Survey and inspection crews fly laser scanners and large cameras where small drones can't lift them. They work from a van, often two people, and set up in a field. They need a battery-powered folding heavy-lift quadcopter that stays under the 25 kg limit of its flight category, travels in one case-sized bundle, and is ready without a toolbox. Packs are changed between flights.

Payloads already exist. They clamp on two 12 mm rods at 149 mm centres under the body. The packs exist too: two of 12 cells (44.4 V), 8.9 kg together, each up to 200 x 145 mm in plan, with small differences between suppliers.

| Need | Target or limit |
|---|---|
| Volume | 150 a year |
| Take-off mass | under 25 kg |
| Payload | 7.7 kg |
| Empty mass, without packs | 8.3 kg |
| Full thrust | at least twice the take-off weight |
| Hover power at 24.9 kg | 3.1 kW |
| Span over blade tips | 2.2 m at most |
| Folded, standing on its legs | 750 x 750 mm at most |
| Free height under the payload rods | at least 250 mm |
| Hard landing at full mass | 3 g |
| Weather | rain to IPX3, up to 40 °C |
| Field work | fold, unfold and change packs by hand; packs in two minutes |
| Unit cost without packs | 9,000 euros |

The maker is a small aircraft firm with its own machining, sheet work, printing and electronics assembly. Ordinary subcontractors cast, forge, mould, extrude, weld, coat and lay up composites for it, and it buys motors, avionics and standard hardware from the trade.

# The design

**What 24.9 kg asks of four rotors**

The weight is 244 N, so hover takes 61 N from each rotor, and full thrust must reach at least 122 N each. A 3 g landing puts 24.9 x 9.81 x 3 = 733 N on the skids, 366 N a leg. The mass budget has no slack: 8.3 + 8.9 + 7.7 = 24.9 kg.

**Hover power picks the propeller**

A 30 inch disc has 0.456 m². The ideal power for 61 N is 61^1.5 / √(2 x 1.225 x 0.456) = 450 W, or 1.8 kW for four. If 58% of the input reaches the air, that is 3.1 kW. A 28 inch propeller would need 3.3 kW. A larger one lengthens the arms and the folded bundle, so I take 30 x 10 inch. The rotors stand 1,237 mm apart across the body. Neighbouring discs clear each other by 113 mm, and the tips span 2.0 m.

The motors hang under the arms. The wake then doesn't strike the tubes, and the space over the body stays free for packs and GNSS receivers. The price is blades that come within about 320 mm of the ground.

The propeller is designed for 137 N and 5 N m at 3,600 rpm. A bought frameless outrunner with an 81 x 20 mm stator is rated at 3.3 N m and peaks at 6, against about 2.2 in hover. At 100 rpm/V it would run at 4,440 rpm unloaded, which leaves room for voltage drop. Two 6901 bearings carry the 12 mm shaft, and a wave spring preloads them.

Carbon blades would be lighter and stiffer. The cost aim decides for moulded PA6-GF30: 600 blades of each hand a year repay two simple moulds.

**Folding sideways, and keeping the hinge out of the load**

An arm folded down would bring its pod against a skid. Folded sideways by 130°, all the same way round, each rotor axis comes to about 284 mm from the centre, and the 94 mm pod stays inside the bundle.

At full thrust the joint sees 137 N x 331 mm = 45 N m. If the hinge took this, its ears, 14.5 mm apart, would each pull 3.1 kN. That is 250 MPa on a 5 mm pin in a 2.5 mm ear, and the hole would wear loose. So the pins have play and carry only a folded arm. A union collar on M40 x 1.5 draws two 38 mm faces together and fits closely over both halves. Six turns free it, and it slides out along the tube. A thumb-nut clamp grips its slit skirt on the tube, so it can't unscrew. A sprung catch holds the folded arm.

**Arms that mustn't ring at hover speed**

Hover is about 2,350 rpm, 39 Hz, and some 33 Hz without payload. I estimate 0.013 mm/N at a rear rotor, arm and frame together. With 1.15 kg there, 1/(2π) x √(1/(0.000013 x 1.15)) = 41 Hz. A 30 x 26 mm aluminium tube would add about 0.0044 mm/N and bring this to about 36 Hz, inside the hover band. The arm tubes are therefore bought in high-modulus carbon. That isn't enough yet: at 40 °C the thinner air raises hover to 39 x √(313/288) = 41 Hz.

**A shallow closed box**

Two plates on pillars would be light, but open to rain, with the arms' bending on the pillars. I use a milled 6061 ring with 2 mm walls, a bonded 1 mm deck and a 1.5 mm belly plate, both 7075. An arm brings 137 N x 0.41 m = 56 N m to its face. Over the 45 mm between the plates, that is 1.3 kN of pull in the belly. Eight 4 mm dowels take the pull of arms and legs; twenty screws clamp the plate on sealant.

Carbon plates would save mass. The cost aim keeps carbon to the four arm tubes, where stiffness demands it. Loaded plates, legs, skids and rails are 7075, and arms, legs and skids share one 30 mm tube diameter.

**Packs on a tray of their own**

Packs inside the body would make it deeper by their height. They ride instead on a ribbed 7075 tray with two handles. Four pins drop into posts in the body and take the shear. Four draw latches pull with about 55 N each, 220 N in all. Lifted by the tray, the rest of the laden aircraft weighs about 150 N. The two rear latches take some 50 N of it each on top of their own pull, 55 + 50 = 105 N, and as the bails pull past centre, this presses the levers shut. A lift jolted to 3 g brings 55 + 3 x 50 = 205 N on each, so the latches are bought for 500 N. A plain lever could still spring open when it is knocked or snagged, and a tray that works loose can drop the aircraft. So a sprung tongue on each latch's base snaps into the lever's side, and has to be pulled 1.8 mm aside before the lever lifts. The rod guides slide in slots to suit packs of different makes, and straps hold the packs down. Their bare socket screws would need a key whenever the guides are reset, so a 16 mm knob is pressed on each head, which makes it a thumb screw; the heads are 4 mm high, in the 6 mm between tray and deck. Set more than 11 mm forward, the middle guide would bring its knobs down on two of the deck's rubber rests. It can stay where it is, for the front and rear guides alone suit packs from 125 to 150 mm long. Eight rubber rests pass the weight to the deck.

**Legs and payload**

The legs lean 15° outward. At the socket's mouth, 316 mm up the leg, a 3 g landing gives 366 N x 82 mm = 30 N m, or 40 MPa in the plain 1.2 mm tube wall. The notch over the cross dowel is the hot place, at an estimated 425 MPa. Each leg pulls out by hand after one thumb nut. The rods hang in four split hangers, whose screw heads are 314 mm over the floor.

**Making 150 a year**

This number doesn't repay casting dies, so loaded pieces are milled or turned, and their inside corners follow the cutters. Belly and deck are laser-cut; the tray is pocketed on the mill. Hatch, nose plate and box lid are routed from phenolic laminate. GNSS mounts and power box are printed in nylon powder, for their slanted sockets and walls need no tool.

**Leads through the fold, and rain**

Hover draws 3,100 / 44.4 = 70 A, and full thrust about 230 A, an estimate. A removable link lead between tray and body isolates everything in the body. The bus has no main fuse, since one that blew would drop the aircraft. In each arm, rubber bushes 46 mm apart hold three leads on either side of the hinge, so they only bend. A coil in the tube gives slack for lifting the pod's lid.

The hatch has a sponge gasket, and the rear rim is notched to drain the deck. The motors are vented, so they rely on sealed bearings, varnished coils and drain holes.

**Assembly and service**

Dowels, deck and posts go into the frame first, then wall fittings, arms and pods. The belly plate comes up with its electronics already on it. Leads are plugged in through the deck's opening, and the hatch closes it. Legs, tray, masts and propellers follow. Each belly plate is reamed with its own frame, so a spare must be reamed on that frame too.

**Check against the brief**

- Volume, 150 a year: met by the chosen processes; only the blades need moulds.
- Empty mass, 8.3 kg: missed. I estimate 9.5 kg, half of the excess because of the aluminium plates and tubes.
- Payload, 7.7 kg, under 25 kg: missed together. 25 − 9.5 − 8.9 leaves 6.6 kg. Carbon must replace the 1.2 kg of 7075 in plates, skids and rails, at a higher price; it saves 1.2 x (1 − 1.55/2.81) = 0.5 kg. The notched legs stay metal; belly and deck need high-modulus plies, and the 41 Hz must be worked out anew with them. Will the buyer then accept 9.5 − 0.5 = 9.0 kg empty, and just under 25 − 9.0 − 8.9 = 7.1 kg of payload?
- Thrust: 4 x 137 x cos 4° = 547 N, 2.2 times the weight at 24.9 kg, by calculation; to be tested.
- Hover power, 3.1 kW: to be tested.
- Span, 2.0 m of the 2.2 m allowed: met.
- Folded, 656 x 627 mm within 750 x 750 mm: met.
- Height under the rods, 314 mm for the 250 mm asked: met.
- Rods, 12 mm at 2 x 74.5 = 149 mm centres: met.
- Packs up to 200 x 145 mm: missed. The guides take 209 x 150 mm, but a 200 mm wide front pack would stand on the screw heads of the two front tray pins, which are 2.2 mm high beside 1.5 mm pads. Screws with 1 mm heads must replace them.
- 3 g landing: to be tested. The ends of the socket's slits may take a slight set. That stays open: their stress must be worked out, and the ends widened or the wall thickened to prevent it.
- IPX3 and 40 °C: to be tested.
- Work by hand: met for folding and for changing packs of one size. For another make, the guides are reset by their thumb screws, without a key; the screws' grip, under the straps' pull and in vibration, is to be tested. The two-minute pack change is to be tested.
- Cost, 9,000 euros: not costed; pieces, bought parts and assembly must be added up before release. Moulded blades and the shared tube size serve it; carbon plates and tubes will raise it.

Other weak spots are mine to own. Before an arm folds, its neighbour's collar must be slid back as well as its own. A body-twist mode near 28 Hz is crossed in run-up, and 41 Hz is hover speed on a 40 °C day. The arm roots or the frame's corners must be made stiffer and the mode worked out again before release; the first aircraft also needs a tap test. The nylon blades need a fatigue test.

**Surplus mass**

The model below still has metal plates and tubes. The mass holds up its release, since it misses the brief.

design.py (build123d, millimetres) builds the pieces and their assembly, and ends with product, the parts list, where each made piece names the folder of its shop programs. Its other words: bodies: what moves as one, the first standing still; joins: how the copies of a body hold; joints: a tree, each at 0 in the pose drawn; stops: copies that meet at the end of a range; followers: pushed along until they touch; springs: their two ends; cables: drawn only; order: each copy with the way it comes from, and how far; show: about six seconds of the product at work; carries: the load of its use; yearly: how many are made in a year; spec: the ratings, loads, sizes and flows of such a product; drives: what moves each axis; tools: tool points with their payload; balances: it walks, flies, swims or balances; tolerances: datums, sizes and fits that matter, by piece. Part 1 of 4:

FILE: design.py
"""Folding heavy-lift quadcopter of the 25 kg class, with its empty battery tray. Nose toward -y."""
from functools import cache
from math import atan2, cos, hypot, pi, radians, sin, sqrt, tan

from build123d import *


# Screws: pitch, clearance hole. Every screw in a metal thread is set with threadlocker, save the guides' thumb screws, which have a nylon patch.
PITCH = {2: 0.4, 3: 0.5, 4: 0.7, 5: 0.8, 6: 1.0}
CLEAR = {2: 2.4, 3: 3.4, 4: 4.5, 5: 5.5, 6: 6.6}
PILOT = 2.3  # for 2.9 tapping screws
LEAD_IN = 0.5

# Body frame: a ring that the belly plate and the bonded deck close to a box
BELLY_Z, BELLY_T, FRAME_TOP, WALL = 360, 1.5, 411, 2
FLOOR_Z = BELLY_Z + BELLY_T
SIDE_X, NOSE_X, NOSE_Y = 135, 62, -196
CHEEK, CHEEK_ANGLE = 184, 31  # the slanted walls beside the nose: distance from the centre, and their turn
BAY_X, BAY_Y, BACK_Y = 62, 70, 122  # the open bay aft, under the tray
CORNER_R, CORNER_W, CORNER_PAD, CORNER_LIP = 205, 48, 8, 11  # the four arm faces, and their thickness under and over the deck
INSIDE_R, BOSS_R, BOSS_H, RIB_T = 6.2, 3.2, 10, 5.5
DECK_Z, DECK_T, LEDGE_W, LEDGE_T, PLATE_PLAY = 405, 1, 6, 2, 0.2
SCREW_EDGE, BELLY_LIP = 4.7, 2  # the belly's screws lie 1.5 d inside its edge: in the side walls further in, at nose and bay by a lip
WALL_SCREWS = [(s * x, y) for x, y in [(40, NOSE_Y + BOSS_R), (SIDE_X - SCREW_EDGE, -77), (BAY_X + BOSS_R, 102), (26, BAY_Y - BOSS_R)] for s in (1, -1)]  # in bosses
SIDE_BOSSES = WALL_SCREWS[2:4]  # these two run up the wall, and one takes a screw of the inlet; the others end over their threads
WALL_RIBS, RIB_SCREW_Y = [(1, 15, 31), (1, -31, -15), (-1, 15, 31), (-1, -41.5, -15)], 30  # side, from and to; each holds a screw of the belly
CORNER_SCREW_Y, RIM_THREAD, SHEAR_D, SHEAR_L = 11, 5.5, 4, 8  # two screws and a dowel under each arm face
LEG_PIN_Y, LEG_EAR = 17.5, (11.5, 29)  # two dowels under each leg's wall, and the belly's ears there, from and to
BELLY_TIE, TOP_TIE = (92, 112), (103, 113)  # they join the rear corners across the bay, from and to
HATCH_Y, HATCH_W, HATCH_L, HATCH_T, HATCH_LAP, HATCH_EDGE = -47, 116, 204, 1.5, 14, 4.5
GASKET_W, GASKET_T, GASKET_FREE, RIVET_NUT = 5, 1, 1.5, (5, 7, 9)  # the nut's shank, head and length
POSTS = [(s * x, y) for x, y in [(97, -107), (118, 64)] for s in (1, -1)]
POST_D, POST_NECK, POST_BORE, POST_TOP, POST_DEEP, POST_THREAD = 11.5, 10.5, 8, 408, 33, 7.5
BAY_NOTCH, BELLY_DRAINS = 110, [(0, -160), (-70, 50), (70, 50)]  # the rim is cut down there, under the tray's middle, and drains the deck

# Fittings on the walls and belly
CAMERA_Z, CAMERA_HOLE, BEZEL_D, BEZEL_T, BEZEL_SCREWS = 385.5, 25, 41, 3, 44
NOSE_PLATE, NOSE_PANEL, NOSE_FLOOR, NOSE_SCREWS = (120, 47, 3), (112, 21), 2, (96, 25)  # the sunk panel: its width and top
INLET_Y, INLET_Z, SOCKET_SCREWS, SOCKET_POLES, SHROUD, LUG_HOLE = -58, 387.5, 38, 14, (31, 11.5), 10.5
BUTTON_Y, BUTTON_Z = -90, 388.5
ANTENNA_Y, ANTENNA_Z, ANTENNA_SWEEP = 43, 391, 3
DATA_X, DATA_Z = (-39, -13, 13, 39), 388
LAMP_R, LAMP, TAIL_AT, TAIL_LAMP = 178, (36, 12, 4), (127, 69), (60, 9, 2.5)
FINDER_AT, FINDER_SCREWS = (55, -162), 18
PAYLOAD_AT, PAYLOAD_SCREWS = (0, 48), 39
BOARD_AT, BOARD, BOARD_R, BOARD_SCREWS, SPACER_H = (0, -27), (96, 132, 2), 4, (86, 68), 4
INLET_POSTS, POST_HIGH = [(-40, -9), (-40, 9)], 10  # the board's screw terminals, plus and minus
POST_PINS, POST_PIN_D = [(2.54 * (i - 1.5), 2.54 * (j - 1.5)) for i in range(4) for j in range(4)], 1.5  # their press-fit pins
ARM_PLUGS, PLUG_POLES, PLUG_REACH, PLUG_HIGH = [(i * 40, j * 51) for i, j in ((1, -1), (1, 1), (-1, 1), (-1, -1))], 7.2, 16, 4.2  # XT60, facing sideways
BOARD_PLUGS = {"autopilot": (0, -60), "backup": (42, -14), "lamps": (42, 3), "radio": (42, 15), "payload": (31, 38.5)}
PILOT_AT, PILOT_SCREWS = (0, -120), (84, 34)
RADIO_AT, RADIO_SCREWS = (109, -10), 70
BEACON_AT, BEACON_SCREWS = (60, -2), 28  # under the belly, where its antenna sees the ground
HARNESS_Z, HARNESS_CLIPS = 385.5, [(114, -105.5, -45), (95, 68, 90)]  # place and heading, front and rear

# GNSS masts
MAST_D, MAST_WALL, MAST_L = 8, 1, 82
MAST_BACK, MAST_Z, MAST_LEAN, MAST_YAW = 22, 376, 35, 11  # on the flank of a front corner, behind the arm face
MAST_START, MAST_GRIP = 9, 14
MAST_MITRE = 30  # both ends are mitred, and the sockets' floors match, which clocks the compass
FOOT_SCREWS, FOOT_T = [(-13, 12), (9, 12), (1, -10.5)], 4.5
PUCK_AT, PUCK_D, PUCK_H, PUCK_HOLES = (198, -96, 456.5), 68, 15, [(7, 7), (-7, -7)]

# Arms. An arm's x runs along its tube, from the frame's face; it folds toward +y.
ARM_Z, ARM_RISE = 387.5, 4
ARM_ANGLES = (-45, 45, 135, 225)
FLANGE_W, FLANGE_X, FLANGE_SCREWS, ROOT_PILOT, ROOT_PILOT_H = 47, 5, 37, 29, 3
STUB_D, STUB_BLEND, ROOT_BORE, ROOT_WAY = 34, 2.5, 26, 24
COLLAR_X, COLLAR_L, COLLAR_D, STEP_D, STEP_L = 49, 42, 44, 38, 2
LOCK_D, LOCK_PITCH, LOCK_L, COLLAR_TRAVEL = 40, 1.5, 9, 48  # M40 x 1.5
LAND_D, LAND_PLAY, LAND_X, COLLAR_ROOM, COLLAR_LIP = 38, 0.08, 70, 41, 4  # the lands that the collar fits on both halves
SKIRT_D, SKIRT_WAIST, SKIRT_PAD, FINGERS, FINGER_GAP = 33, 32.2, 5, 8, 3.2  # the collar's slit skirt, under the clamp
HINGE_X, HINGE_Y, EYE_R, PIN_D, PIN_L, FOLD = 74, 10.5, 5, 5, 8, 130  # the fold brings the pods within a 670 mm circle
FORK_X, EAR_GAP, EAR_T, EAR_R, EAR_PLAY, STOP_L = 59, 12, 2.5, 10, 0.05, 9  # the knuckle's two ears, between which the leads pass
CATCH_R, CATCH_ANGLE, CATCH_D, CATCH_HEAD, CATCH_TIP, CATCH_SINK = 12.5, -105, 4, (9, 1.5), (3, 2), 0.4  # the catch that holds a folded arm
KNOB_D, KNOB_H, KNOB_TOP = 8, 5.8, 18.1  # its button
CATCH_SPRING = {"wire": 0.5, "outer": 5.5, "active_coils": 3, "free_length": 8, "fitted_length": 4.2}  # 5.5 N pressed, 2 N out
WAY_AT, BUSH_T, GRIP_X, LEAD_BOW = (2, -1), 4, (50, 96), 9  # the leads' way through the hinge as y and z, where they leave its two bushes, and their bow between
POWER_LEAD, SIGNAL_LEAD, PAIR_AT, SIGNAL_AT = 4.5, 2.5, (0.8, 2.3), (-2.2, 0)  # the three leads in an arm, as y and z
COIL_R, COIL_TURNS = 9.5, 3
TUBE_D, TUBE_WALL, ARM_WALL, SPIGOT_L, SPIGOT_BORE, KNUCKLE_WAY = 30, 1, 2, 45, 23, 21
BUTT_X, TUBE_X = HINGE_X + EYE_R, COLLAR_X + COLLAR_L - COLLAR_LIP
TUBE_SEAT, GLUE_GAP = TUBE_D + 0.2, 0.15  # drawn tube holds 0.1 on its diameter
TUBE_PIN, TUBE_PIN_L, TUBE_PIN_X, POD_PIN_X = 3, 6, 115, -62  # dowels that clock the tube on the knuckle and the pod on the tube
CLAMP_W, CLAMP_WALL, CLAMP_LUG, CLAMP_REACH, CLAMP_SLIT, CLAMP_GROOVE = 12, 2.5, 12, 7.5, 3, (4, 0.7, 25)  # the groove's width, depth and run-out
NUT_D, NUT_H, NUT_FLUTES = 13, 10, 5

# Pods. A pod's z runs up the rotor axis, from the tube's axis.
POD_X, POD_D, MOTOR_D = 410, 94, 90
POD_TOP, POD_SEAM, POD_STEP, POD_FLOOR, POD_BOTTOM = 16, 12.5, -7, -15.5, -18
POD_ROOMS = [(87, POD_FLOOR), (91, POD_STEP + 1.5)]  # bore and floor
AIR_R, AIR_W, AIR_ARC, AIR_ANGLES = 33, 14, 26, (0, 75, 135, 225, 285)  # windows in the floor, for the motor's air
NECK_W, NECK_X, NECK_END, NECK_BLEND, NECK_WAY = 35, -50, -98, 14, 22
LUG_X, LUG_Y, LUG_R, LUG_H, SPLIT = (-86, -70), 21, 3.5, 8.5, 0.5
CAP_RIB_H, CAP_WINDOW = 11.5, (12, 24)
LID_SCREW_R, LID_BOSS_R, LID_STEPS, LID_STEP, LID_PAD = 43.5, 2.5, (31, 27.5, 24, 20.5), 0.5, 1.5
ESC_SCREW_R, ESC_SCREW_ANGLE, ESC_T = 13.5, 38, 6
LAMP_X, LAMP_SLOT, LAMP_T = 36, (24, 5), 2
RIM_PAD_X, RIM_PAD, RIM_PAD_HOLES, RIM_PAD_HOLE = 43, (6, 9, 2.5), 4.5, 2
VENT_Z, VENT_H, VENT_CUTTER, VENT_X = -13.5, 3, 25, 53.5
PHASE_LEAD, PHASE_R, PHASE_LOW, PHASE_Z, PHASE_GRIP = 4, (29.5, 33.7, 37.9), -12, -1.5, 10  # the stator's three leads, and their sockets
PHASE_FROM, PHASE_STAGGER, PHASE_CLIMB, PHASE_TO = -90, 9, 28, 20  # their angles round the pod
STATOR_PIN, STATOR_PIN_L, STATOR_PIN_OUT, STATOR_PIN_ANGLE = 2, 6, 1, 5  # a dowel in the stator's keyway, which clocks its leads under their window
CARRIER_PILOT, CARRIER_D, CARRIER_PCD, CARRIER_TOP, CARRIER_HUB = 30, 46, 38, -15.5, 28
WINDOW_R, WINDOW_W, WINDOW_ARC = 20, 9, 20  # the carrier's air windows, which open sideways under the pod's floor
STATOR_D, STATOR_BORE, STATOR_TOP, STATOR_H, END_TURNS, TEETH, POLES = 81, 57, -23.5, 20, 3, 36, 42
SHAFT_D, BEARING_D, BEARING_W, BEARING_RING = 12, 24, 6, 15.8  # 6901
BEARING_LOW, CARRIER_WAY = -43, 22
RING_D, RING_TOP, RING_H = 88, -23, 21
BELL_TOP, BELL_FLOOR, BELL_BOTTOM, BELL_BOSS, BELL_SEAM = -19, -48, -50.5, 31, -45
RETAINER_T, SEAT_TIGHT, SLIDE_PLAY = 2, 0.017, 0.025
WAVE, WAVE_FREE, WAVE_FITTED = (15.8, 12.3), 3.6, 2.5  # the bearings' preload: 30 N as fitted, 24 to 36 N if the stack is 0.2 off

# Propellers, 30 x 10 inch
HUB_Z, HUB_T, HUB_BOSS, HUB_PCD, HUB_WINDOW = -56, 5, 3, 23, (21, 20, 12)  # the windows' distance, length and width
PIVOT_X, ROOT_R, ROOT_T, STOP_D, STOP_Y = 40, 10.5, 9, 6, 12
BUSH_D, BUSH_SEAT, WASHER_T, SHIM_T = 8, 2, 1, 0.5
DISC, DISC_FREE, DISC_FITTED = (18, 8.2, 0.5), 1.1, 0.7  # the disc spring: 230 N as fitted, 160 to 260 N if the stack is 0.2 off
HUB_GAP = ROOT_T + 2 * WASHER_T + SHIM_T + DISC_FITTED
BLADE_Z = HUB_Z - HUB_T - WASHER_T - ROOT_T / 2
# radius, leading edge, trailing edge, their heights, thickness, and the thickness at the edges, which makes the root a block that flows into the aerofoil;
# thicker and steeper than a carbon blade, for filled nylon untwists by a degree
EDGE_LAND, BLADE_DRAFT = 0.7, 2
BLADE_ROWS = [(r, ROOT_R, -ROOT_R, 0, 0, ROOT_T, ROOT_T) for r in (49.5, 53)] + [(60, 13.5, -12.5, 0.3, -0.4, 8.4, 6.4), (67, 18, -16.5, 1.4, -2.6, 7.2, 3.6), (80, 20.5, -25, 3.5, -8.5, 6, 1.2)] + \
             [(*row, EDGE_LAND) for row in [(96, 20.5, -33.5, 4, -14, 5.2), (114, 20.5, -37, 4.5, -15, 4.8), (146, 20, -35, 4.5, -12.5, 4.6), (180, 19.5, -31.5, 4.5, -9.5, 4.4),
                                            (215, 19, -28, 4.5, -7, 4.1), (255, 18, -23, 5, -4.5, 3.7), (295, 17, -17.5, 5, -2.5, 3.2), (335, 16, -12, 5, -1, 2.6), (381, 14.5, -5, 5, 1, 1.8)]]
CORES = [((1, -7.2), (12, -5.4), (26, -5.2)), ((7, 0), (20, 1), (32, 3)), ((1, 7.2), (12, 6), (30, 10.5))]  # curved slots that core the root out from its back, which is in compression
CORE_W, CORE_FLOOR = 1.6, 0.5
CAMBER = 0.07  # of the chord: in moist nylon 137 N and 5 N m at 3,600 rpm, hover at 2,350 rpm

# Legs. A leg's z runs up its tube, from the skid's axis.
SKID_X, SKID_L, SLEEVE_D, SLEEVE_L, CAP_T, CAP_GRIP, CAP_BORE = 243.5, 454, 40, 102, 4, 12, 25
SLEEVE_BORE = TUBE_D - 0.5  # stretched over the tube
LEG_LEAN, LEG_START, LEG_MOUTH, LEG_END = 15, 18, 316, 358
LEG_WALL, SKID_WALL = 1.2, 0.8  # the leg is the thicker, for its notched end levers in the socket
SOCKET_D, SOCKET_PLATE, SOCKET_TOP, SOCKET_FREE = 34, (58, 4), 404, 42.5
JAW_W, JAW_TOP = 22, 359  # two long slits in its back free a jaw, which a thumb nut can close: their spacing, and the height of their ends
SOCKET_HOLLOW = (386, 26, 30, 16)  # a pocket in its back: height of the middle, width, length, depth
SOCKET_CORE, TEE_CORE = (24, 74), 26  # lightening bores behind the leg's two ends: diameter, and depth from the socket's mouth
KEY_Z, KEY_D, KEY_L = 27, 4, 35  # a dowel across the socket, which keeps the leg from twisting
LEG_SCREW_Y, LEG_RIB = 24, 8
LEG_SCREWS = [(s * LEG_SCREW_Y, z) for s in (-1, 1) for z in (367.5, 400)]
TEE_D, TEE_L, TEE_BOSS, TEE_H, TEE_BLEND = 35, 41, 33, 61, 2.5
TEE_LUG_H, TEE_LUG_W, TEE_LUG_Y, TEE_SLIT, TEE_SLIT_H, TEE_SCREW_Z = 10, 11, 21.5, 2, 16, 38
TEE_WINDOW_W, TEE_WINDOWS = 20, [(51, 13), (30, 4.5)]  # height of the middle, and size along the leg

RAIL_D, RAIL_X, RAIL_Z = 12, 74.5, 326
HANGER_Y, HANGER_T, HANGER_X, HANGER_FOOT, HANGER_SCREWS, HANGER_CLAMP_X, HANGER_LOW = (-143, 113), 9, (-8.5, 18.5), 5, (-1, 11), 11, 9
RAIL_L, PLUG_T, PLUG_GRIP = HANGER_Y[1] - HANGER_Y[0] + HANGER_T, 1.5, 10

# Battery tray. It lies on eight rubber rests beside its pads, just clear of the frame, and the latches draw it against four buffers.
TRAY_Z, TRAY_T, TRAY_SKIN = 412, 2.5, 0.8
TRAY_TOP = TRAY_Z + TRAY_T
TRAY_SINK, LATCH_DRAW = 0.7, 0.3  # how far it can sink, and how far a latch draws it down as it passes its centre
TRAY_EDGE = [(81, -200), (118, -177.5), (132, -163), (161, -132), (155, -120), (155, -54), (191.5, -54), (191.5, 50), (153, 50), (153, 133), (83, 203)]
HANDLE = (170.5, -2, 27, 89)  # middle and size of the opening
# pockets in the underside of each half, as x and y from and to, or by their corners
TRAY_BAYS = [(1.5, 60.5, -194, -141.5), (1.5, 60.5, -138.5, -88), (1.5, 76, -76, -28), (1.5, 76, -16, 24), (1.5, 76, 27, 76), (1.5, 60.5, 88, 126), (1.5, 60.5, 129, 197),
             (79, 133, -76, -34), (88, 130, -31, 10), (88, 130, 13, 55), (106, 137, -115, -88), (63.5, 88, -102, -88), (77, 126, 88, 123),
             (133, 152, -4, 33), (136, 152, -40, -16), (136, 150, -81, -58), (88, 109, 58, 75), (129, 148, 109, 123)]
TRAY_CORNER_BAYS = [[(72.5, -166), (118, -160), (153, -131), (146, -118), (72.5, -118)], [(72.5, 126), (151, 126), (72.5, 204.5)]]
GUIDE_D, GUIDE_H, GUIDE_BEND, GUIDE_SHORT, GUIDE_LONG, GUIDE_THREAD = 8, 26.5, 12, 133, 164, 9
GUIDE_FRONT, GUIDE_BACK, GUIDE_SIDE = -160, 171, 108.5
SLOT_W, STRAP_L = 4.5, 90
GUIDE_KNOB, KNOB_LIFT = (16, 6.97, 3.3), 0.3  # the knob on a guide's screw: diameter, bore and height, and its gap to the tray
PAD, PAD_Y = (102, 51, 1.5), (-123, -41, 41, 123)
PIN_H, PIN_PLAY, PIN_WAIST, PIN_COLLAR, PIN_SUNK, PIN_THREAD = 36, 0.6, 5, (10, 2), 1, 9.6  # long enough to guide the outlet past the puck
BUFFER, BUFFER_FREE = (8, 14), 7
REST_X, REST_Y, REST_W = 71, (-82, -22, 82, 112), 12
STRAP_X, STRAP_W, STRAP_T, STRAP_BELLY, STRAP_HOLES, STRAP_TAIL = 11, 20, 2, 11, (4, 15, 6), 50  # the holes' size, pitch and count
BUCKLE_Y, BUCKLE = 90, (26, 24)
LINK_Y, LINK_L, LINK_D, LINK_CLIPS, LINK_DROP = 148, 120, 6, 80, 10
BOX_X, BOX_Y, BOX_H, BOX_SLOPE, BOX_WALL, BOX_END, BOX_LID, BOX_LIP = (-153, -123), (-112, 58), 47, 7, 2, 6, 2, 1.2
BOX_SCREWS, BOX_DRAINS = [(-143, -88), (-143, -10), (-143, 40)], [(-147, -98), (-147, 48)]
BOX_LID_SCREWS, LID_X = [(-105, 6), (-100, 41), (46, 41), (51, 6)], BOX_X[1] - BOX_LID
OUTLET_Y, OUTLET_Z, OUTLET_X, PACK_SCREWS = -58, 14, -157.5, 32

# Latches. A latch's x points away from the body, from the face that it is screwed to.
LATCH_Z, LATCH_SCREWS, LATCH_FRONT, LATCH_SHIFT, LATCH_SIDE, LATCH_Y = 388.5, 28.5, 212.5, -7.5, 151, 84
LATCH_PAD_Z, PAD_ROOF = (376, 406), 2
LEVER_PIVOT, BAIL_PIVOT, BAIL_BAR, BAIL_D, BAIL_W = (9, 10.5), (4.5, 1.5), (10.5, 21), 3, 22  # shut, the bail pulls 1.6 mm past the lever's pivot
KEEPER_SCREWS, KEEPER_T, KEEPER_POCKET, HOOK_W = [(-6, -18), (-12, 0), (-6, 18)], 3, 0.8, 16

LOW, HIGH = (Align.CENTER, Align.CENTER, Align.MIN), (Align.CENTER, Align.CENTER, Align.MAX)
CUT = Mode.SUBTRACT
X, Y, Z = Vector(1, 0, 0), Vector(0, 1, 0), Vector(0, 0, 1)


# ---------------------------------------------------------------- features that many pieces share

def facing(origin, normal, x_dir=None):
    """A place whose z is the given normal."""
    return Location(Plane(origin=origin, z_dir=normal, x_dir=x_dir))


def drilled(places, d, depth):
    """Holes that go down each place's z."""
    with Locations(*places):
        Cylinder(d / 2, depth, align=HIGH, mode=CUT)


def tapped(places, d, depth):
    """Blind threads, with the core drilled three pitches deeper."""
    drilled(places, d, depth)
    drilled(places, round(d - PITCH[d], 1), depth + 3 * PITCH[d])


def lead_in(places, d):
    """The chamfer at the mouth of a bore."""
    with Locations(*places):
        Cone(d / 2, d / 2 + LEAD_IN, LEAD_IN, align=HIGH, mode=CUT)


def half_section(outside, inside=None, along=Axis.Z):
    """What is revolved for a turned piece, from lists of (diameter, place along the axis)."""
    inside = inside or [(0, outside[0][1]), (0, outside[-1][1])]
    points = [(d / 2, 0, s) if along == Axis.Z else (s, 0, d / 2) for d, s in outside + inside[::-1]]
    return Face(Wire.make_polygon(points))


def rounded(face, outer=0, inner=0):
    """The face with its sharp outer and inner corners rounded."""
    def corners(f, convex):
        found = []
        for v in f.vertices():
            ways = [e.tangent_at(0) if (e.position_at(0) - Vector(v)).length < 1e-4 else -e.tangent_at(1)
                    for e in f.edges() if any(w.is_same(v) for w in e.vertices())]
            if len(ways) == 2 and (ways[0] + ways[1]).length > 0.05:
                if f.is_inside(Vector(v) + (ways[0] + ways[1]).normalized() * 0.05) == convex:
                    found.append(v)
        return found
    for radius, convex in ((inner, False), (outer, True)):
        if radius and corners(face, convex):
            face = face.fillet_2d(radius, corners(face, convex))
    return face


def lozenge(circles):
    """The outline of a band drawn tight round circles (x, y, radius)."""
    reach = lambda c, a: (Vector(c[:2]).dot(Vector(polar(1, a))) + c[2])
    turn = [max(circles, key=lambda c: reach(c, a + 0.5)) for a in range(360)]
    ring = [c for c, before in zip(turn, turn[-1:] + turn) if c != before]
    lines = []
    for (x0, y0, r0), (x1, y1, r1) in zip(ring, ring[1:] + ring[:1]):
        way, lean = Vector(x1 - x0, y1 - y0).normalized(), (r0 - r1) / hypot(x1 - x0, y1 - y0)
        out = way * lean + way.cross(Z) * sqrt(1 - lean ** 2)
        lines.append(Edge.make_line(Vector(x0, y0) + out * r0, Vector(x1, y1) + out * r1))
    return Face(Wire([*lines, *[Edge.make_tangent_arc(a @ 1, a % 1, b @ 0) for a, b in zip(lines, lines[1:] + lines[:1])]]))


def keyed(length, width):
    """A power connector's outline: pointed at the minus pole (+x), square at the plus."""
    nose = length / 2 - 0.35 * width
    return rounded(Face(Wire.make_polygon([(-length / 2, -width / 2), (nose, -width / 2), (length / 2, -0.15 * width), (length / 2, 0.15 * width),
                                           (nose, width / 2), (-length / 2, width / 2)])), width / 8)


def both_sides(points):
    """An outline from its +x half."""
    return points + [(-x, y) for x, y in points[::-1]]


def polar(radius, angle):
    return radius * cos(radians(angle)), radius * sin(radians(angle))


def grid(at, steps):
    return [(at[0] + i * steps[0] / 2, at[1] + j * steps[1] / 2) for i in (-1, 1) for j in (-1, 1)]


# ---------------------------------------------------------------- where the links and fittings stand

CORNERS = [Rot(0, 0, a) * Pos(CORNER_R, 0, 0) for a in ARM_ANGLES]
ARMS = [c * Pos(0, 0, ARM_Z) * Rot(0, -ARM_RISE, 0) for c in CORNERS]
PODS = [a * Pos(POD_X, 0, 0) for a in ARMS]
SIDES = [Rot(0, 0, 0), Rot(0, 0, 180)]
LEG = Pos(SKID_X, 0, SLEEVE_D / 2) * Rot(0, -LEG_LEAN, 0)
LATCHES = [Rot(0, 0, s * CHEEK_ANGLE - 90) * Pos(LATCH_FRONT, s * LATCH_SHIFT, 0) for s in (1, -1)] + \
          [Pos(s * LATCH_SIDE, LATCH_Y, 0) * Rot(0, 0, 90 - 90 * s) for s in (1, -1)]
OUTWARD = Rot(0, 90, 0)  # turns z onto x
SHEAR_PINS = [tuple((c * Pos(-CORNER_PAD / 2, 0, 0)).position)[:2] for c in CORNERS] + grid((0, 0), (2 * SIDE_X - LEG_RIB, 2 * LEG_PIN_Y))
RIM_SCREWS = WALL_SCREWS + grid((0, 0), (2 * (SIDE_X - SCREW_EDGE), 2 * RIB_SCREW_Y)) + \
             [tuple((c * Pos(-CORNER_PAD / 2, s * CORNER_SCREW_Y, 0)).position)[:2] for c in CORNERS for s in (1, -1)]
HATCH_SCREWS = [(i * (HATCH_W / 2 - HATCH_EDGE), HATCH_Y + j * (HATCH_L / 2 - HATCH_EDGE) / 3) for i in (-1, 0, 1) for j in (-3, -1, 1, 3) if i or abs(j) == 3]


def flank(side):
    """The place of a mast's foot on the flank of a front corner: z out of the wall, y up."""
    corner = CORNERS[0 if side > 0 else 3] * Pos(-MAST_BACK, side * CORNER_W / 2, MAST_Z)
    return facing(corner.position, (side, 1, 0), (-1, side, 0))


def mast(side):
    """A mast's axis, as z, seen from its foot."""
    lean, yaw = radians(MAST_LEAN), radians(MAST_YAW)
    return facing((0, 0, 0), (-side * sin(lean) * sin(yaw), cos(lean), sin(lean) * cos(yaw)))


def flange_screws():
    """Places on the arm root's flange, in the arm's frame."""
    return [Pos(FLANGE_X, y, z) * OUTWARD for y, z in grid((0, 0), (FLANGE_SCREWS, FLANGE_SCREWS))]


# ---------------------------------------------------------------- body

@cache
def body_plan():
    """The frame's outline, with sharp corners."""
    a = radians(CHEEK_ANGLE)
    cheek = lambda x: (x, (x * sin(a) - CHEEK) / cos(a))
    with BuildSketch() as plan:
        Polygon(*both_sides([(NOSE_X, NOSE_Y), cheek(NOSE_X), cheek(SIDE_X), (SIDE_X, BACK_Y), (BAY_X, BACK_Y), (BAY_X, BAY_Y)]), align=None)
        with Locations(*CORNERS):
            Rectangle(60, CORNER_W, align=(Align.MAX, Align.CENTER))
    return plan.face()


def inside_plan(wall, pad):
    """What a wall of that thickness, and pads behind the arm faces, leave of the plan."""
    with BuildSketch() as plan:
        add(body_plan())
        offset(amount=-wall, kind=Kind.INTERSECTION)
        with Locations(*CORNERS):
            Rectangle(2 * pad, CORNER_W, mode=CUT)
    return plan.face()


@cache
def rebate_plan():
    """The deck drops in here, on to the ledge."""
    return rounded(inside_plan(WALL, CORNER_LIP), INSIDE_R, 2)


def shrunk(face, by):
    return Face(face.outer_wire().offset_2d(-by))


def room_plan(bosses):
    """The inside of the frame, with its screw bosses, and the ribs behind the threads for leg sockets, inlet and masts."""
    with BuildSketch() as plan:
        add(inside_plan(WALL, CORNER_PAD))
        with Locations(*bosses):
            Circle(BOSS_R, mode=CUT)
        for side, y0, y1 in WALL_RIBS:
            Polygon(*[(side * x, y) for x, y in ((SIDE_X, y1 + LEG_RIB / 2), (SIDE_X - LEG_RIB, y1), (SIDE_X - LEG_RIB, y0), (SIDE_X, y0 - LEG_RIB / 2))][::side], align=None, mode=CUT)
        with Locations(CORNERS[0] * Pos(0, CORNER_W / 2, 0), CORNERS[3] * Pos(0, -CORNER_W / 2, 0)):
            Rectangle(2 * (MAST_BACK + 20), 2 * RIB_T, mode=CUT)
    return rounded(plan.face(), INSIDE_R)


def top_tie_plan():
    """It runs into the bay's walls with the cutter's radius."""
    with BuildSketch() as plan:
        with Locations((0, sum(TOP_TIE) / 2)):
            Rectangle(2 * BAY_X + WALL, TOP_TIE[1] - TOP_TIE[0] + 2 * INSIDE_R)
        with Locations(*[(0, y + s * 2 * INSIDE_R) for y, s in zip(TOP_TIE, (-1, 1))]):
            RectangleRounded(2 * BAY_X, 4 * INSIDE_R, INSIDE_R, mode=CUT)
    return plan.face()


def pad_plan():
    """The frame's outline with the four pads that carry the latches."""
    with BuildSketch() as pads:
        add(body_plan())
        for side, latch, corner in zip((1, -1), LATCHES, (CORNERS[0], CORNERS[3])):
            ends = [latch * Pos(0, -side * 20, 0), latch * Pos(0, side * 20, 0), corner * Pos(0, -side * CORNER_W / 2, 0)]
            Polygon(*[(side * NOSE_X, NOSE_Y + 16), *[tuple(e.position)[:2] for e in ends], (side * 100, -130), (side * NOSE_X, -160)][::side], align=None)
            Polygon(*[(side * SIDE_X, LATCH_Y - 26), (side * LATCH_SIDE, LATCH_Y - 20), (side * LATCH_SIDE, BACK_Y), (side * SIDE_X, BACK_Y)][::side], align=None)
    return pads.face()


def pad_pockets():
    """They hollow the latch pads from below, between ribs for the latches' screws"""
    rib, deep, wall = LATCH_SCREWS / 2, LATCH_FRONT - CHEEK, LATCH_SIDE - SIDE_X
    front = [(-WALL, 3 - rib), (-WALL, rib - 3), (-10, rib - 3), (-10, 21), (-deep, 21), (-deep, -31), (-10, -24), (-10, 3 - rib)]
    rear = [(-WALL, 3 - rib), (-WALL, rib - 3), (-wall, rib - 3), (-wall, 3 - rib)]
    return [latch * rounded(Face(Wire.make_polygon([(x, side * y) for x, y in corners])), INSIDE_R)
            for latch, side, corners in zip(LATCHES, (1, -1, 1, -1), (front, front, rear, rear))]


def wall_holes():
    """The frame's holes from the sides: places, diameter, depth, the thread's pitch, and whether it is blind."""
    left = lambda y, z: facing((-SIDE_X, y, z), -X)
    nose = lambda x, z: facing((x, NOSE_Y, CAMERA_Z + z), -Y)
    flanges = [arm * p * Pos(0, 0, p.position.Z * tan(radians(ARM_RISE)) - FLANGE_X + 0.2) for arm in ARMS for p in flange_screws()]
    holes = [([c * facing((0, 0, ARM_Z), X, -Z) for c in CORNERS], ROOT_PILOT, CORNER_PAD + 1, None, False),
             ([nose(0, 0)], CAMERA_HOLE, WALL + 1, None, False),
             ([nose(s * BEZEL_SCREWS / 2, 0) for s in (1, -1)], CLEAR[3], WALL + 1, None, False),
             ([flank(s) * Pos(s * 2, -1.5, 0) for s in (1, -1)], 10, RIB_T + 1, None, False),
             ([left(INLET_Y + s * SOCKET_POLES / 2, INLET_Z) for s in (1, -1)], LUG_HOLE, RIB_T + 1, None, False),
             ([facing((s * SIDE_X, ANTENNA_Y, ANTENNA_Z), s * X) for s in (1, -1)], CLEAR[6], WALL + 1, None, False),
             ([left(BUTTON_Y, BUTTON_Z)], 12, RIB_T + 2, 0.75, False),
             ([facing((x, BAY_Y, DATA_Z), Y) for x in DATA_X], 8, RIB_T, 0.5, False),
             (flanges, 4, 7.7, PITCH[4], True),
             ([s * facing((SIDE_X, y, z), X) for s in SIDES for y, z in LEG_SCREWS], 4, LEG_RIB + 0.5, PITCH[4], False),
             ([latch * Pos(0, s * LATCH_SCREWS / 2, LATCH_Z) * OUTWARD for latch in LATCHES for s in (1, -1)], 3, 7.5, PITCH[3], True),
             ([flank(s) * Pos(s * x, y, 0) for s in (1, -1) for x, y in FOOT_SCREWS], 3, RIB_T + 4, PITCH[3], False),
             ([left(INLET_Y + s * SOCKET_SCREWS / 2, INLET_Z) for s in (1, -1)], 3, LEG_RIB + 0.5, PITCH[3], False),
             ([nose(x, z) for x, z in grid((0, 0), NOSE_SCREWS)], 2, RIB_T, PITCH[2], False)]
    return [([Pos(0, 0, -FLOOR_Z) * p for p in places], *sizes) for places, *sizes in holes]


def make_body_frame():
    """The ring that carries arms, legs and latches; its z = 0 lies on the belly plate."""
    top, ledge, (pad_low, pad_top) = FRAME_TOP - FLOOR_Z, DECK_Z - FLOOR_Z, [z - FLOOR_Z for z in LATCH_PAD_Z]
    with BuildPart() as frame:
        extrude(rounded(body_plan(), 2, INSIDE_R), top, dir=Z)
        extrude(Pos(0, 0, pad_low) * rounded(pad_plan(), 2, INSIDE_R), pad_top - pad_low, dir=Z)
        extrude(room_plan(SIDE_BOSSES), ledge - LEDGE_T, dir=Z, mode=CUT)
        extrude((room_plan(SIDE_BOSSES) - room_plan(WALL_SCREWS)).faces(), BOSS_H, dir=Z)
        extrude(rounded(inside_plan(WALL + LEDGE_W + 1, CORNER_LIP + LEDGE_W), INSIDE_R, LEDGE_W), top, dir=Z, mode=CUT)
        extrude(Pos(0, 0, ledge) * rebate_plan(), top, dir=Z, mode=CUT)
        extrude(Pos(0, 0, ledge) * top_tie_plan(), LEDGE_T, dir=-Z)
        with Locations((0, BAY_Y, ledge + DECK_T)):
            Box(BAY_NOTCH, 4 * WALL, top, align=LOW, mode=CUT)
        for pocket in pad_pockets():
            extrude(pocket, pad_top - PAD_ROOF, dir=Z, mode=CUT)
        tapped([facing((x, y, 0), -Z) for x, y in RIM_SCREWS], 3, RIM_THREAD)
        drilled([facing((x, y, 0), -Z) for x, y in SHEAR_PINS], SHEAR_D - 0.02, SHEAR_L + 1)
        for places, d, depth, pitch, blind in wall_holes():
            (tapped if blind else drilled)(places, d, depth)
    return frame.part


HANGER_HOLES = [(s * (RAIL_X + x), y) for s in (1, -1) for y in HANGER_Y for x in HANGER_SCREWS]
BOARD_HOLES = grid(BOARD_AT, BOARD_SCREWS)
UNIT_HOLES = grid(PILOT_AT, PILOT_SCREWS) + [(RADIO_AT[0], RADIO_AT[1] + s * RADIO_SCREWS / 2) for s in (1, -1)]
BELOW_HOLES = [(PAYLOAD_AT[0] + s * PAYLOAD_SCREWS / 2, PAYLOAD_AT[1]) for s in (1, -1)] + \
              [(x, y + s * step / 2) for (x, y), step in ((FINDER_AT, FINDER_SCREWS), (BEACON_AT, BEACON_SCREWS)) for s in (1, -1)]
LAMPS = [Rot(0, 0, a) * Pos(LAMP_R, 0, 0) for a in (ARM_ANGLES[0], ARM_ANGLES[3])]
TAIL_LAMPS = [Pos(s * TAIL_AT[0], TAIL_AT[1], 0) for s in (1, -1)]


def belly_plan():
    """The frame's outline, with the tie across the bay. Ears under the arm flanges and the leg sockets keep the dowels 2 d from the edge"""
    with BuildSketch() as plan:
        add(rounded(body_plan(), 2, INSIDE_R))
        with Locations(*CORNERS):
            RectangleRounded(2 * FLANGE_X, CORNER_W, 2)
        with GridLocations(2 * SIDE_X, sum(LEG_EAR), 2, 2):
            RectangleRounded(2 * SOCKET_PLATE[1], LEG_EAR[1] - LEG_EAR[0], 2)
        with Locations((0, NOSE_Y - BELLY_LIP)):
            RectangleRounded(2 * NOSE_X, 10, 2, align=(Align.CENTER, Align.MIN))
        with Locations((0, BELLY_TIE[1])):
            Rectangle(2 * BAY_X, BELLY_TIE[1] - BAY_Y, align=(Align.CENTER, Align.MAX))
    return shrunk(rounded(plan.face(), inner=1.5), PLATE_PLAY)


def make_belly_plate():
    """The box's tie: eight dowels take the pull of arms and legs, and the screws clamp it on a bed of rigid flange sealant."""
    with BuildPart() as plate:
        with BuildSketch():
            add(belly_plan())
            with Locations((0, BELLY_TIE[0])):
                RectangleRounded(2 * (BAY_X - BELLY_LIP), BELLY_TIE[0] - BAY_Y - BELLY_LIP, 8, align=(Align.CENTER, Align.MAX), mode=CUT)
            with Locations(*RIM_SCREWS, *POSTS, *HANGER_HOLES, *BOARD_HOLES, *UNIT_HOLES, *BELOW_HOLES, *BELLY_DRAINS):
                Circle(CLEAR[3] / 2, mode=CUT)
            with Locations(*SHEAR_PINS):
                Circle((SHEAR_D + 0.03) / 2, mode=CUT)
            with Locations(FINDER_AT, BEACON_AT, *LAMPS, *TAIL_LAMPS):
                Circle(3, mode=CUT)
            with Locations(PAYLOAD_AT):
                RectangleRounded(29, 11, 3.2, mode=CUT)
        extrude(amount=BELLY_T, dir=Z)
    return plate.part


def hatch_plan(lap):
    with BuildSketch() as plan:
        with Locations((0, HATCH_Y)):
            RectangleRounded(HATCH_W - 2 * lap, HATCH_L - 2 * lap, 7)
    return plan.face()


def make_deck():
    """Bonded all round on the frame's ledge, and to the posts."""
    with BuildPart() as plate:
        with BuildSketch():
            add(shrunk(rebate_plan(), PLATE_PLAY))
            add(hatch_plan(HATCH_LAP), mode=CUT)
            with Locations(*HATCH_SCREWS):
                Circle(RIVET_NUT[0] / 2, mode=CUT)
            with Locations(*POSTS):
                Circle(POST_NECK / 2 + 0.05, mode=CUT)
        extrude(amount=DECK_T, dir=Z)
    return plate.part


def make_hatch():
    """Its screws go into closed nuts outside the gasket."""
    with BuildPart() as plate:
        with BuildSketch():
            add(hatch_plan(0))
            with Locations(*HATCH_SCREWS):
                Circle(CLEAR[3] / 2, mode=CUT)
        extrude(amount=HATCH_T)
    return plate.part


def make_hatch_gasket():
    """Self-adhesive closed-cell EPDM sponge; the nuts' heads set its squeeze to a third."""
    with BuildPart() as gasket:
        with BuildSketch():
            add(hatch_plan(HATCH_LAP - GASKET_W))
            add(hatch_plan(HATCH_LAP), mode=CUT)
        extrude(amount=GASKET_FREE)
    return gasket.part


POST_H, POST_SHOULDER = POST_TOP - FLOOR_Z, DECK_Z - FLOOR_Z
POST = [(POST_D - 1, 0), (POST_D, 0.5), (POST_D, POST_SHOULDER), (POST_NECK, POST_SHOULDER), (POST_NECK, POST_H - 0.3), (POST_NECK - 0.6, POST_H)]


def make_locating_post():
    """Comes up through the deck, and takes one of the tray's pins."""
    with BuildPart() as post:
        revolve(half_section(POST))
        drilled([Pos(0, 0, POST_H)], POST_BORE, POST_DEEP)
        lead_in([Pos(0, 0, POST_H)], POST_BORE)
        tapped([Rot(180, 0, 0)], 3, POST_THREAD)
    return post.part


def make_power_board():
    """Six layers of heavy copper, conformally coated: spreads the bus to the four arms, and makes the 12 V and 5 V rails."""
    with BuildPart() as board:
        with BuildSketch():
            RectangleRounded(*BOARD[:2], BOARD_R)
            with GridLocations(*BOARD_SCREWS, 2, 2):
                Circle(1.6, mode=CUT)
            with Locations(*INLET_POSTS), Locations(*POST_PINS):
                Circle(POST_PIN_D / 2, mode=CUT)
        extrude(amount=BOARD[2])
    return board.part


def make_nose_plate():
    """A sunk panel in a rim that is open below."""
    with BuildPart() as plate:
        with BuildSketch():
            RectangleRounded(*NOSE_PLATE[:2], 2)
            Circle(CAMERA_HOLE / 2 - 1, mode=CUT)
            with GridLocations(BEZEL_SCREWS, 0, 2, 1):
                Circle(CLEAR[3] / 2, mode=CUT)
            with GridLocations(*NOSE_SCREWS, 2, 2):
                Circle(CLEAR[2] / 2, mode=CUT)
        extrude(amount=NOSE_PLATE[2])
        with BuildSketch(Plane.XY.offset(NOSE_FLOOR)):
            with Locations((0, NOSE_PANEL[1])):
                RectangleRounded(NOSE_PANEL[0], 2 * NOSE_PLATE[1], 3.2, align=(Align.CENTER, Align.MAX))
        extrude(amount=NOSE_PLATE[2], mode=CUT)
    return plate.part


def make_camera_bezel():
    """Holds the dome by its flange."""
    with BuildPart() as bezel:
        extrude(lozenge([(0, 0, BEZEL_D / 2), (BEZEL_SCREWS / 2, 0, 5), (-BEZEL_SCREWS / 2, 0, 5)]), BEZEL_T, dir=Z)
        drilled([Pos(0, 0, BEZEL_T)], CAMERA_HOLE + 1, BEZEL_T)
        lead_in([Pos(0, 0, BEZEL_T)], CAMERA_HOLE + 1)
        drilled([Rot(180, 0, 0)], CAMERA_HOLE + 7.5, 1)
        drilled([Pos(s * BEZEL_SCREWS / 2, 0, BEZEL_T) for s in (1, -1)], CLEAR[3], BEZEL_T)
    return bezel.part


def mitred(d):
    """A rod as long as the mast, with its slanted ends."""
    with BuildPart() as rod:
        Cylinder(d / 2, 3 * MAST_L)
        split(bisect_by=Plane(Rot(0, -MAST_MITRE, 0)), keep=Keep.TOP)
        split(bisect_by=Plane(Pos(0, 0, MAST_L) * Rot(0, -MAST_MITRE, 0)), keep=Keep.BOTTOM)
    return rod.part

def make_mast_foot(side=1):
    """Screwed to a corner's flank; the GNSS lead runs through it."""
    seat = mast(side) * Pos(0, 0, MAST_START) * mitred(MAST_D + 2 * GLUE_GAP)
    with BuildPart() as foot:
        with Locations(mast(side) * Pos(0, 0, -12)):
            Cylinder(MAST_D / 2 + 2.5, 12 + MAST_START + MAST_GRIP, align=LOW)
        split(bisect_by=Plane.XY, keep=Keep.TOP)
        extrude(lozenge([(side * x, y, 3.5) for x, y in FOOT_SCREWS] + [(side * 1, -3, 9.5)]), FOOT_T, dir=Z)
        add(seat, mode=CUT)
        drilled([mast(side) * Pos(0, 0, MAST_START + MAST_GRIP)], MAST_D - 2 * MAST_WALL, 40)
        drilled([Pos(side * x, y, FOOT_T) for x, y in FOOT_SCREWS], CLEAR[3], FOOT_T)
    return foot.part


def make_mast_foot_left():
    return make_mast_foot(-1)


def make_tube(d, wall, length):
    with BuildPart() as tube:
        with BuildSketch():
            Circle(d / 2)
            Circle(d / 2 - wall, mode=CUT)
        extrude(amount=length)
    return tube.part


def make_mast():
    tube, ends = Pos(0, 0, -MAST_D) * make_tube(MAST_D, MAST_WALL, MAST_L + 2 * MAST_D), mitred(2 * MAST_D)
    with BuildPart() as stalk:
        add(tube)
        add(ends, mode=Mode.INTERSECT)
    return stalk.part


def make_puck_seat(side=1):
    """Glued on the mast's tip; its z = 0 is the puck's underside."""
    tip = Pos(-side * PUCK_AT[0], -PUCK_AT[1], -PUCK_AT[2]) * flank(side) * mast(side) * Pos(0, 0, MAST_START + MAST_L)
    socket = tip * Pos(0, 0, -MAST_L) * mitred(MAST_D + 2 * GLUE_GAP)
    with BuildPart() as seat:
        with Locations(tip * Pos(0, 0, -MAST_GRIP)):
            Cylinder(MAST_D / 2 + 1.5, MAST_GRIP + 14, align=LOW)
        split(bisect_by=Plane.XY, keep=Keep.BOTTOM)
        extrude(lozenge([(0, 0, 15), (tip.position.X + side * 2.5, tip.position.Y + 2, 8)]), 3, dir=-Z)
        add(socket, mode=CUT)
        drilled([tip * Pos(0, 0, 14)], MAST_D - 2 * MAST_WALL, 14 + MAST_GRIP)
        drilled([Pos(side * x, y, 0) for x, y in PUCK_HOLES], CLEAR[3], 3)
    return seat.part


def make_puck_seat_left():
    return make_puck_seat(-1)


def make_rail_hanger():
    """Four slim posts under a foot, and a split clamp for the 12 mm payload rail. It lies in x, y; y is up."""
    top, (x0, x1) = BELLY_Z - RAIL_Z, HANGER_X
    with BuildPart() as hanger:
        with BuildSketch():
            with Locations((x0, -HANGER_LOW)):
                Rectangle(x1 - x0, top + HANGER_LOW, align=Align.MIN)
            fillet(vertices().group_by(Axis.Y)[0], 4)
            Circle(RAIL_D / 2 + 0.02, mode=CUT)
            with Locations((x1, -1)):
                Rectangle(2 * x1 - 4, 2.5, mode=CUT)
            with Locations(((x0 + x1) / 2, (8 + top - HANGER_FOOT) / 2)):
                RectangleRounded(x1 - x0 - 6, top - HANGER_FOOT - 8, 3.5, mode=CUT)
        extrude(amount=HANGER_T / 2, both=True)
        with BuildSketch(Plane.YZ.offset(x0)):
            with Locations(((9 + top - HANGER_FOOT) / 2, 0)):
                SlotOverall(top - HANGER_FOOT - 11, 4.5)
        extrude(amount=x1 - x0, mode=CUT)
        drilled([facing((x, top, 0), Y) for x in HANGER_SCREWS], 3, HANGER_FOOT + 1)
        drilled([facing((HANGER_CLAMP_X, -HANGER_LOW, 0), -Y)], CLEAR[3], 8)
        drilled([facing((HANGER_CLAMP_X, -1, 0), -Y)], 3, 10)
    return hanger.part


def make_payload_rail():
    return make_tube(RAIL_D, TUBE_WALL, RAIL_L)


def plug(d, wall, head, grip):
    """Outline of a plug that is bonded into a tube's end."""
    bore = d - 2 * wall - 2 * GLUE_GAP
    return [(d - 1, -head), (d, 0.5 - head), (d, 0), (bore, 0), (bore, grip - 1), (bore - 1, grip)]


RAIL_PLUG, SKID_CAP = plug(RAIL_D, TUBE_WALL, PLUG_T, PLUG_GRIP), plug(TUBE_D, SKID_WALL, CAP_T, CAP_GRIP)


def make_rail_plug():
    with BuildPart() as piece:
        revolve(half_section(RAIL_PLUG))
    return piece.part


# ---------------------------------------------------------------- landing gear

TO_SOCKET = (LEG * Pos(0, 0, LEG_MOUTH)).inverse()
SOCKET_DEPTH = LEG_END - LEG_MOUTH
KEY_HOLE = facing((SOCKET_D / 2, 0, KEY_Z), X)


def make_leg_socket():
    """Drawn along the leg, with z = 0 at its mouth."""
    wall = Plane(TO_SOCKET * facing((SIDE_X, 0, 0), X, Y))  # x along the body, y up
    with BuildPart() as socket:
        with BuildSketch(wall):
            with Locations((0, SOCKET_TOP)):
                RectangleRounded(SOCKET_PLATE[0], SOCKET_TOP - FLOOR_Z - PLATE_PLAY, 4, align=(Align.CENTER, Align.MAX))
        extrude(amount=SOCKET_PLATE[1])
        Box(40, SOCKET_D, 110, align=(Align.MAX, Align.CENTER, Align.MIN))
        split(bisect_by=Plane.XY.offset(SOCKET_FREE), keep=Keep.TOP)
        Cylinder(SOCKET_D / 2, 110, align=LOW)
        split(bisect_by=wall, keep=Keep.TOP)
        split(bisect_by=Plane(TO_SOCKET * Pos(0, 0, SOCKET_TOP)), keep=Keep.BOTTOM)
        drilled([Pos(0, 0, SOCKET_DEPTH)], TUBE_SEAT, SOCKET_DEPTH)
        drilled([Rot(180, 0, 0)], *SOCKET_CORE)
        with BuildSketch(wall):
            with Locations((0, SOCKET_HOLLOW[0])):
                RectangleRounded(*SOCKET_HOLLOW[1:3], 4.2)
        extrude(amount=SOCKET_HOLLOW[3], mode=CUT)
        lead_in([Rot(180, 0, 0)], TUBE_SEAT)
        drilled([TO_SOCKET * facing((SIDE_X + SOCKET_PLATE[1], y, z), X) for y, z in LEG_SCREWS], CLEAR[4], SOCKET_PLATE[1])
        with BuildSketch(wall):  # the slits let the mouth close
            with Locations(*[(s * JAW_W / 2, JAW_TOP) for s in (1, -1)]):
                SlotOverall(SOCKET_DEPTH, CLAMP_SLIT, rotation=90, align=(Align.MAX, Align.CENTER))
        extrude(amount=20, mode=CUT)
        drilled([KEY_HOLE], KEY_D - 0.02, SOCKET_D)
    return socket.part


def clamp_screw(d):
    """The mouth of the screw's hole, on the nut's side."""
    return facing((d / 2 + CLAMP_WALL + CLAMP_REACH, CLAMP_LUG / 2, CLAMP_W / 2), Y)


def clamp_groove(d):
    """Radius and angles of the arc that the middle of the groove's run-out follows."""
    return d / 2 + CLAMP_WALL - CLAMP_GROOVE[1] + CLAMP_GROOVE[2] / 2, 75, 210


def make_clamp(d):
    """A slit band on that diameter, about z. Its screw lies along y, and is locked in the far lug, so that the thumb nut needs no tool."""
    reach = clamp_screw(d).position.X
    with BuildSketch() as plan:
        Circle(d / 2 + CLAMP_WALL)
        Rectangle(reach + 4, CLAMP_LUG, align=(Align.MIN, Align.CENTER))
    with BuildPart() as clamp:
        extrude(rounded(plan.face(), 1.5, 2.2), CLAMP_W)
        with BuildSketch():
            Circle(d / 2 + 0.02)
            Rectangle(reach + 5, CLAMP_SLIT, align=(Align.MIN, Align.CENTER))
        extrude(amount=CLAMP_W, mode=CUT)
        with BuildSketch(Plane.XY.offset(CLAMP_W / 2)):
            SlotArc(CenterArc((0, 0), *clamp_groove(d), mode=Mode.PRIVATE), CLAMP_GROOVE[2])
        extrude(amount=CLAMP_GROOVE[0] / 2, both=True, mode=CUT)
        drilled([clamp_screw(d)], 4, CLAMP_LUG)
        drilled([clamp_screw(d)], CLEAR[4], CLAMP_LUG / 2)
    return clamp.part


def make_arm_clamp():
    """Closes the collar's skirt on the tube, so that the collar can't unscrew."""
    return make_clamp(SKIRT_D)


def make_leg_clamp():
    return make_clamp(SOCKET_D)


THUMB_NUT = [(7, 0), (8, 0.5), (8, 2), (NUT_D, 4.5), (NUT_D, NUT_H - 0.5), (NUT_D - 1, NUT_H)]


def make_thumb_nut():
    with BuildPart() as nut:
        revolve(half_section(THUMB_NUT))
        with PolarLocations(NUT_D / 2 + 1, NUT_FLUTES):
            Cylinder(2.7, NUT_H, align=LOW, mode=CUT)
        drilled([Pos(0, 0, NUT_H)], 4, NUT_H)
    return nut.part


def make_leg_tube():
    """The notches in its top slip over the socket's dowel."""
    with BuildPart() as tube:
        add(make_tube(TUBE_D, LEG_WALL, LEG_END - LEG_START))
        with BuildSketch(Plane.YZ):
            with Locations((0, LEG_END - LEG_START)):
                SlotCenterToCenter(2 * (SOCKET_DEPTH - KEY_Z + 0.5), KEY_D + 0.2, rotation=90)
        extrude(amount=TUBE_D, both=True, mode=CUT)
        drilled([facing((TUBE_D / 2, 0, TEE_SCREW_Z - LEG_START), X)], PILOT, TUBE_D)
    return tube.part


def make_skid_tube():
    with BuildPart() as tube:
        add(make_tube(TUBE_D, SKID_WALL, SKID_L))
        drilled([facing((TUBE_D / 2, 0, SKID_L / 2), X)], PILOT, TUBE_D)
    return tube.part


TEE_CLAMP = facing((TEE_LUG_W / 2, -TEE_LUG_Y, TEE_H - TEE_LUG_H / 2), X)
SKID_SEAT = TUBE_D + 2 * GLUE_GAP


def make_tee():
    """The skid runs along y, the leg stands on z."""
    with BuildSketch(Plane.XY.offset(TEE_H - TEE_LUG_H)) as band:
        Circle(TEE_BOSS / 2)
        Rectangle(TEE_LUG_W, TEE_LUG_Y + 4.5, align=(Align.CENTER, Align.MAX))
    with BuildPart() as tee:
        with Locations(facing((0, 0, 0), Y, -Z)):
            Cylinder(TEE_D / 2, TEE_L)
        Cylinder(TEE_BOSS / 2, TEE_H, align=LOW, rotation=(0, 0, 90))
        fillet([e for e in edges() if e.geom_type not in (GeomType.LINE, GeomType.CIRCLE)], TEE_BLEND)
        extrude(rounded(band.sketch.face(), 2, 4.2), TEE_LUG_H, dir=Z)
        drilled([facing((0, TEE_L / 2, 0), Y)], SKID_SEAT, TEE_L)
        drilled([Pos(0, 0, TEE_H)], TUBE_SEAT, TEE_H - LEG_START)
        drilled([Pos(0, 0, TEE_H)], TEE_CORE, TEE_H)
        lead_in([Pos(0, 0, TEE_H)], TUBE_SEAT)
        lead_in([facing((0, TEE_L / 2, 0), Y)], SKID_SEAT)
        with BuildSketch(Plane.YZ):
            for z, high in TEE_WINDOWS:
                with Locations((0, z)):
                    RectangleRounded(TEE_WINDOW_W, high, 2.2)
        extrude(amount=TEE_D, both=True, mode=CUT)
        with Locations((0, 0, TEE_H)):
            Box(TEE_SLIT, TEE_LUG_Y + 6, TEE_SLIT_H, align=(Align.CENTER, Align.MAX, Align.MAX), mode=CUT)
        drilled([TEE_CLAMP], 3, TEE_LUG_W)
        drilled([TEE_CLAMP], CLEAR[3], TEE_LUG_W / 2)
        drilled([facing((TEE_D, 0, z), X) for z in (0, TEE_SCREW_Z)], 3.1, 2 * TEE_D)
    return tee.part


def make_skid_sleeve():
    with BuildPart() as sleeve:
        with BuildSketch():
            Circle(SLEEVE_D / 2)
            Circle(SLEEVE_BORE / 2, mode=CUT)
        extrude(amount=SLEEVE_L)
    return sleeve.part


def make_skid_cap():
    with BuildPart() as cap:
        revolve(half_section(SKID_CAP))
        drilled([Pos(0, 0, CAP_GRIP)], CAP_BORE, CAP_GRIP)
    return cap.part


# ---------------------------------------------------------------- folding arm

# The collar is a union nut: its lip draws the knuckle's face against the ends of the root's cheeks, and it fits closely on both.
# So the arm's 46 N m goes through those faces and the collar, and the two hinge pins, which have play, carry only the folded arm.
SPIGOT_D, THREAD_END, COLLAR_END = TUBE_D - 2 * ARM_WALL - 2 * GLUE_GAP, COLLAR_X + LOCK_L, COLLAR_X + COLLAR_L
SKIRT_X = COLLAR_END + STEP_L
SKIRT_END, FORK_GAP = SKIRT_X + CLAMP_W, EAR_GAP + 2 * (EAR_T + EAR_PLAY)
ARM_ROOT = [(64, -5), (64, FLANGE_X), (STUB_D, FLANGE_X), (STUB_D, COLLAR_X), (LOCK_D, COLLAR_X), (LOCK_D, THREAD_END - 0.5), (LAND_D, THREAD_END + 0.5),
            (LAND_D, BUTT_X - LEAD_IN), (LAND_D - 2 * LEAD_IN, BUTT_X)]
KNUCKLE = [(LAND_D, HINGE_X - EAR_R), (LAND_D, TUBE_X - LEAD_IN), (LAND_D - 2 * LEAD_IN, TUBE_X), (SPIGOT_D, TUBE_X), (SPIGOT_D, TUBE_X + SPIGOT_L - 1), (SPIGOT_D - 1, TUBE_X + SPIGOT_L)]
COLLAR = [(COLLAR_D - 2, COLLAR_X), (COLLAR_D, COLLAR_X + 1), (COLLAR_D, COLLAR_END - 1), (COLLAR_D - 2, COLLAR_END), (STEP_D, COLLAR_END), (STEP_D, SKIRT_X),
          (SKIRT_D, SKIRT_X), (SKIRT_D, SKIRT_END - 0.3), (SKIRT_D - 0.6, SKIRT_END)]
COLLAR_BORE = [(LOCK_D, COLLAR_X), (LOCK_D, THREAD_END), (LAND_D + LAND_PLAY, THREAD_END), (LAND_D + LAND_PLAY, TUBE_X), (TUBE_SEAT, TUBE_X), (TUBE_SEAT, SKIRT_END)]
COLLAR_RECESS = [(COLLAR_ROOM, THREAD_END), (COLLAR_ROOM, LAND_X)]
ROOT_BORES, KNUCKLE_BORES = [(ROOT_BORE, GRIP_X[0]), (ROOT_WAY, FORK_X + 0.5)], [(SPIGOT_BORE, GRIP_X[1]), (KNUCKLE_WAY, BUTT_X - 0.5)]  # each step seats a bush
HINGE = Pos(HINGE_X, HINGE_Y, 0)
CATCH = HINGE * Pos(*polar(CATCH_R, CATCH_ANGLE), 0)
CATCH_RISE, CATCH_FLOOR = EAR_T + EAR_PLAY, KNOB_TOP - KNOB_H - CATCH_SINK
PIN_HOLE = HINGE * Pos(0, 0, LAND_D / 2)
TUBE_PIN_HOLE, POD_PIN_HOLE = facing((TUBE_PIN_X, TUBE_D / 2, 0), Y), facing((POD_PIN_X, 0, -NECK_W / 2), -Z)


def cheek_plan():
    """The root's cheeks from above: the butt face, the eye, and the flat that stops the folded arm."""
    stop = Vector(polar(EYE_R, FOLD)) + Vector(polar(STOP_L, FOLD + 90))
    out = stop + Vector(polar(20, FOLD - 12))
    with BuildSketch() as plan:
        with BuildLine():
            Polyline(polar(EYE_R, FOLD), stop, out, (out.X, 40), (-100, 40), (-100, -50), (EYE_R, -50), (EYE_R, 0))
            CenterArc((0, 0), EYE_R, 0, FOLD)
        make_face()
        fillet(vertices().sort_by_distance(stop)[0], 2.2)
    return HINGE * plan.face()
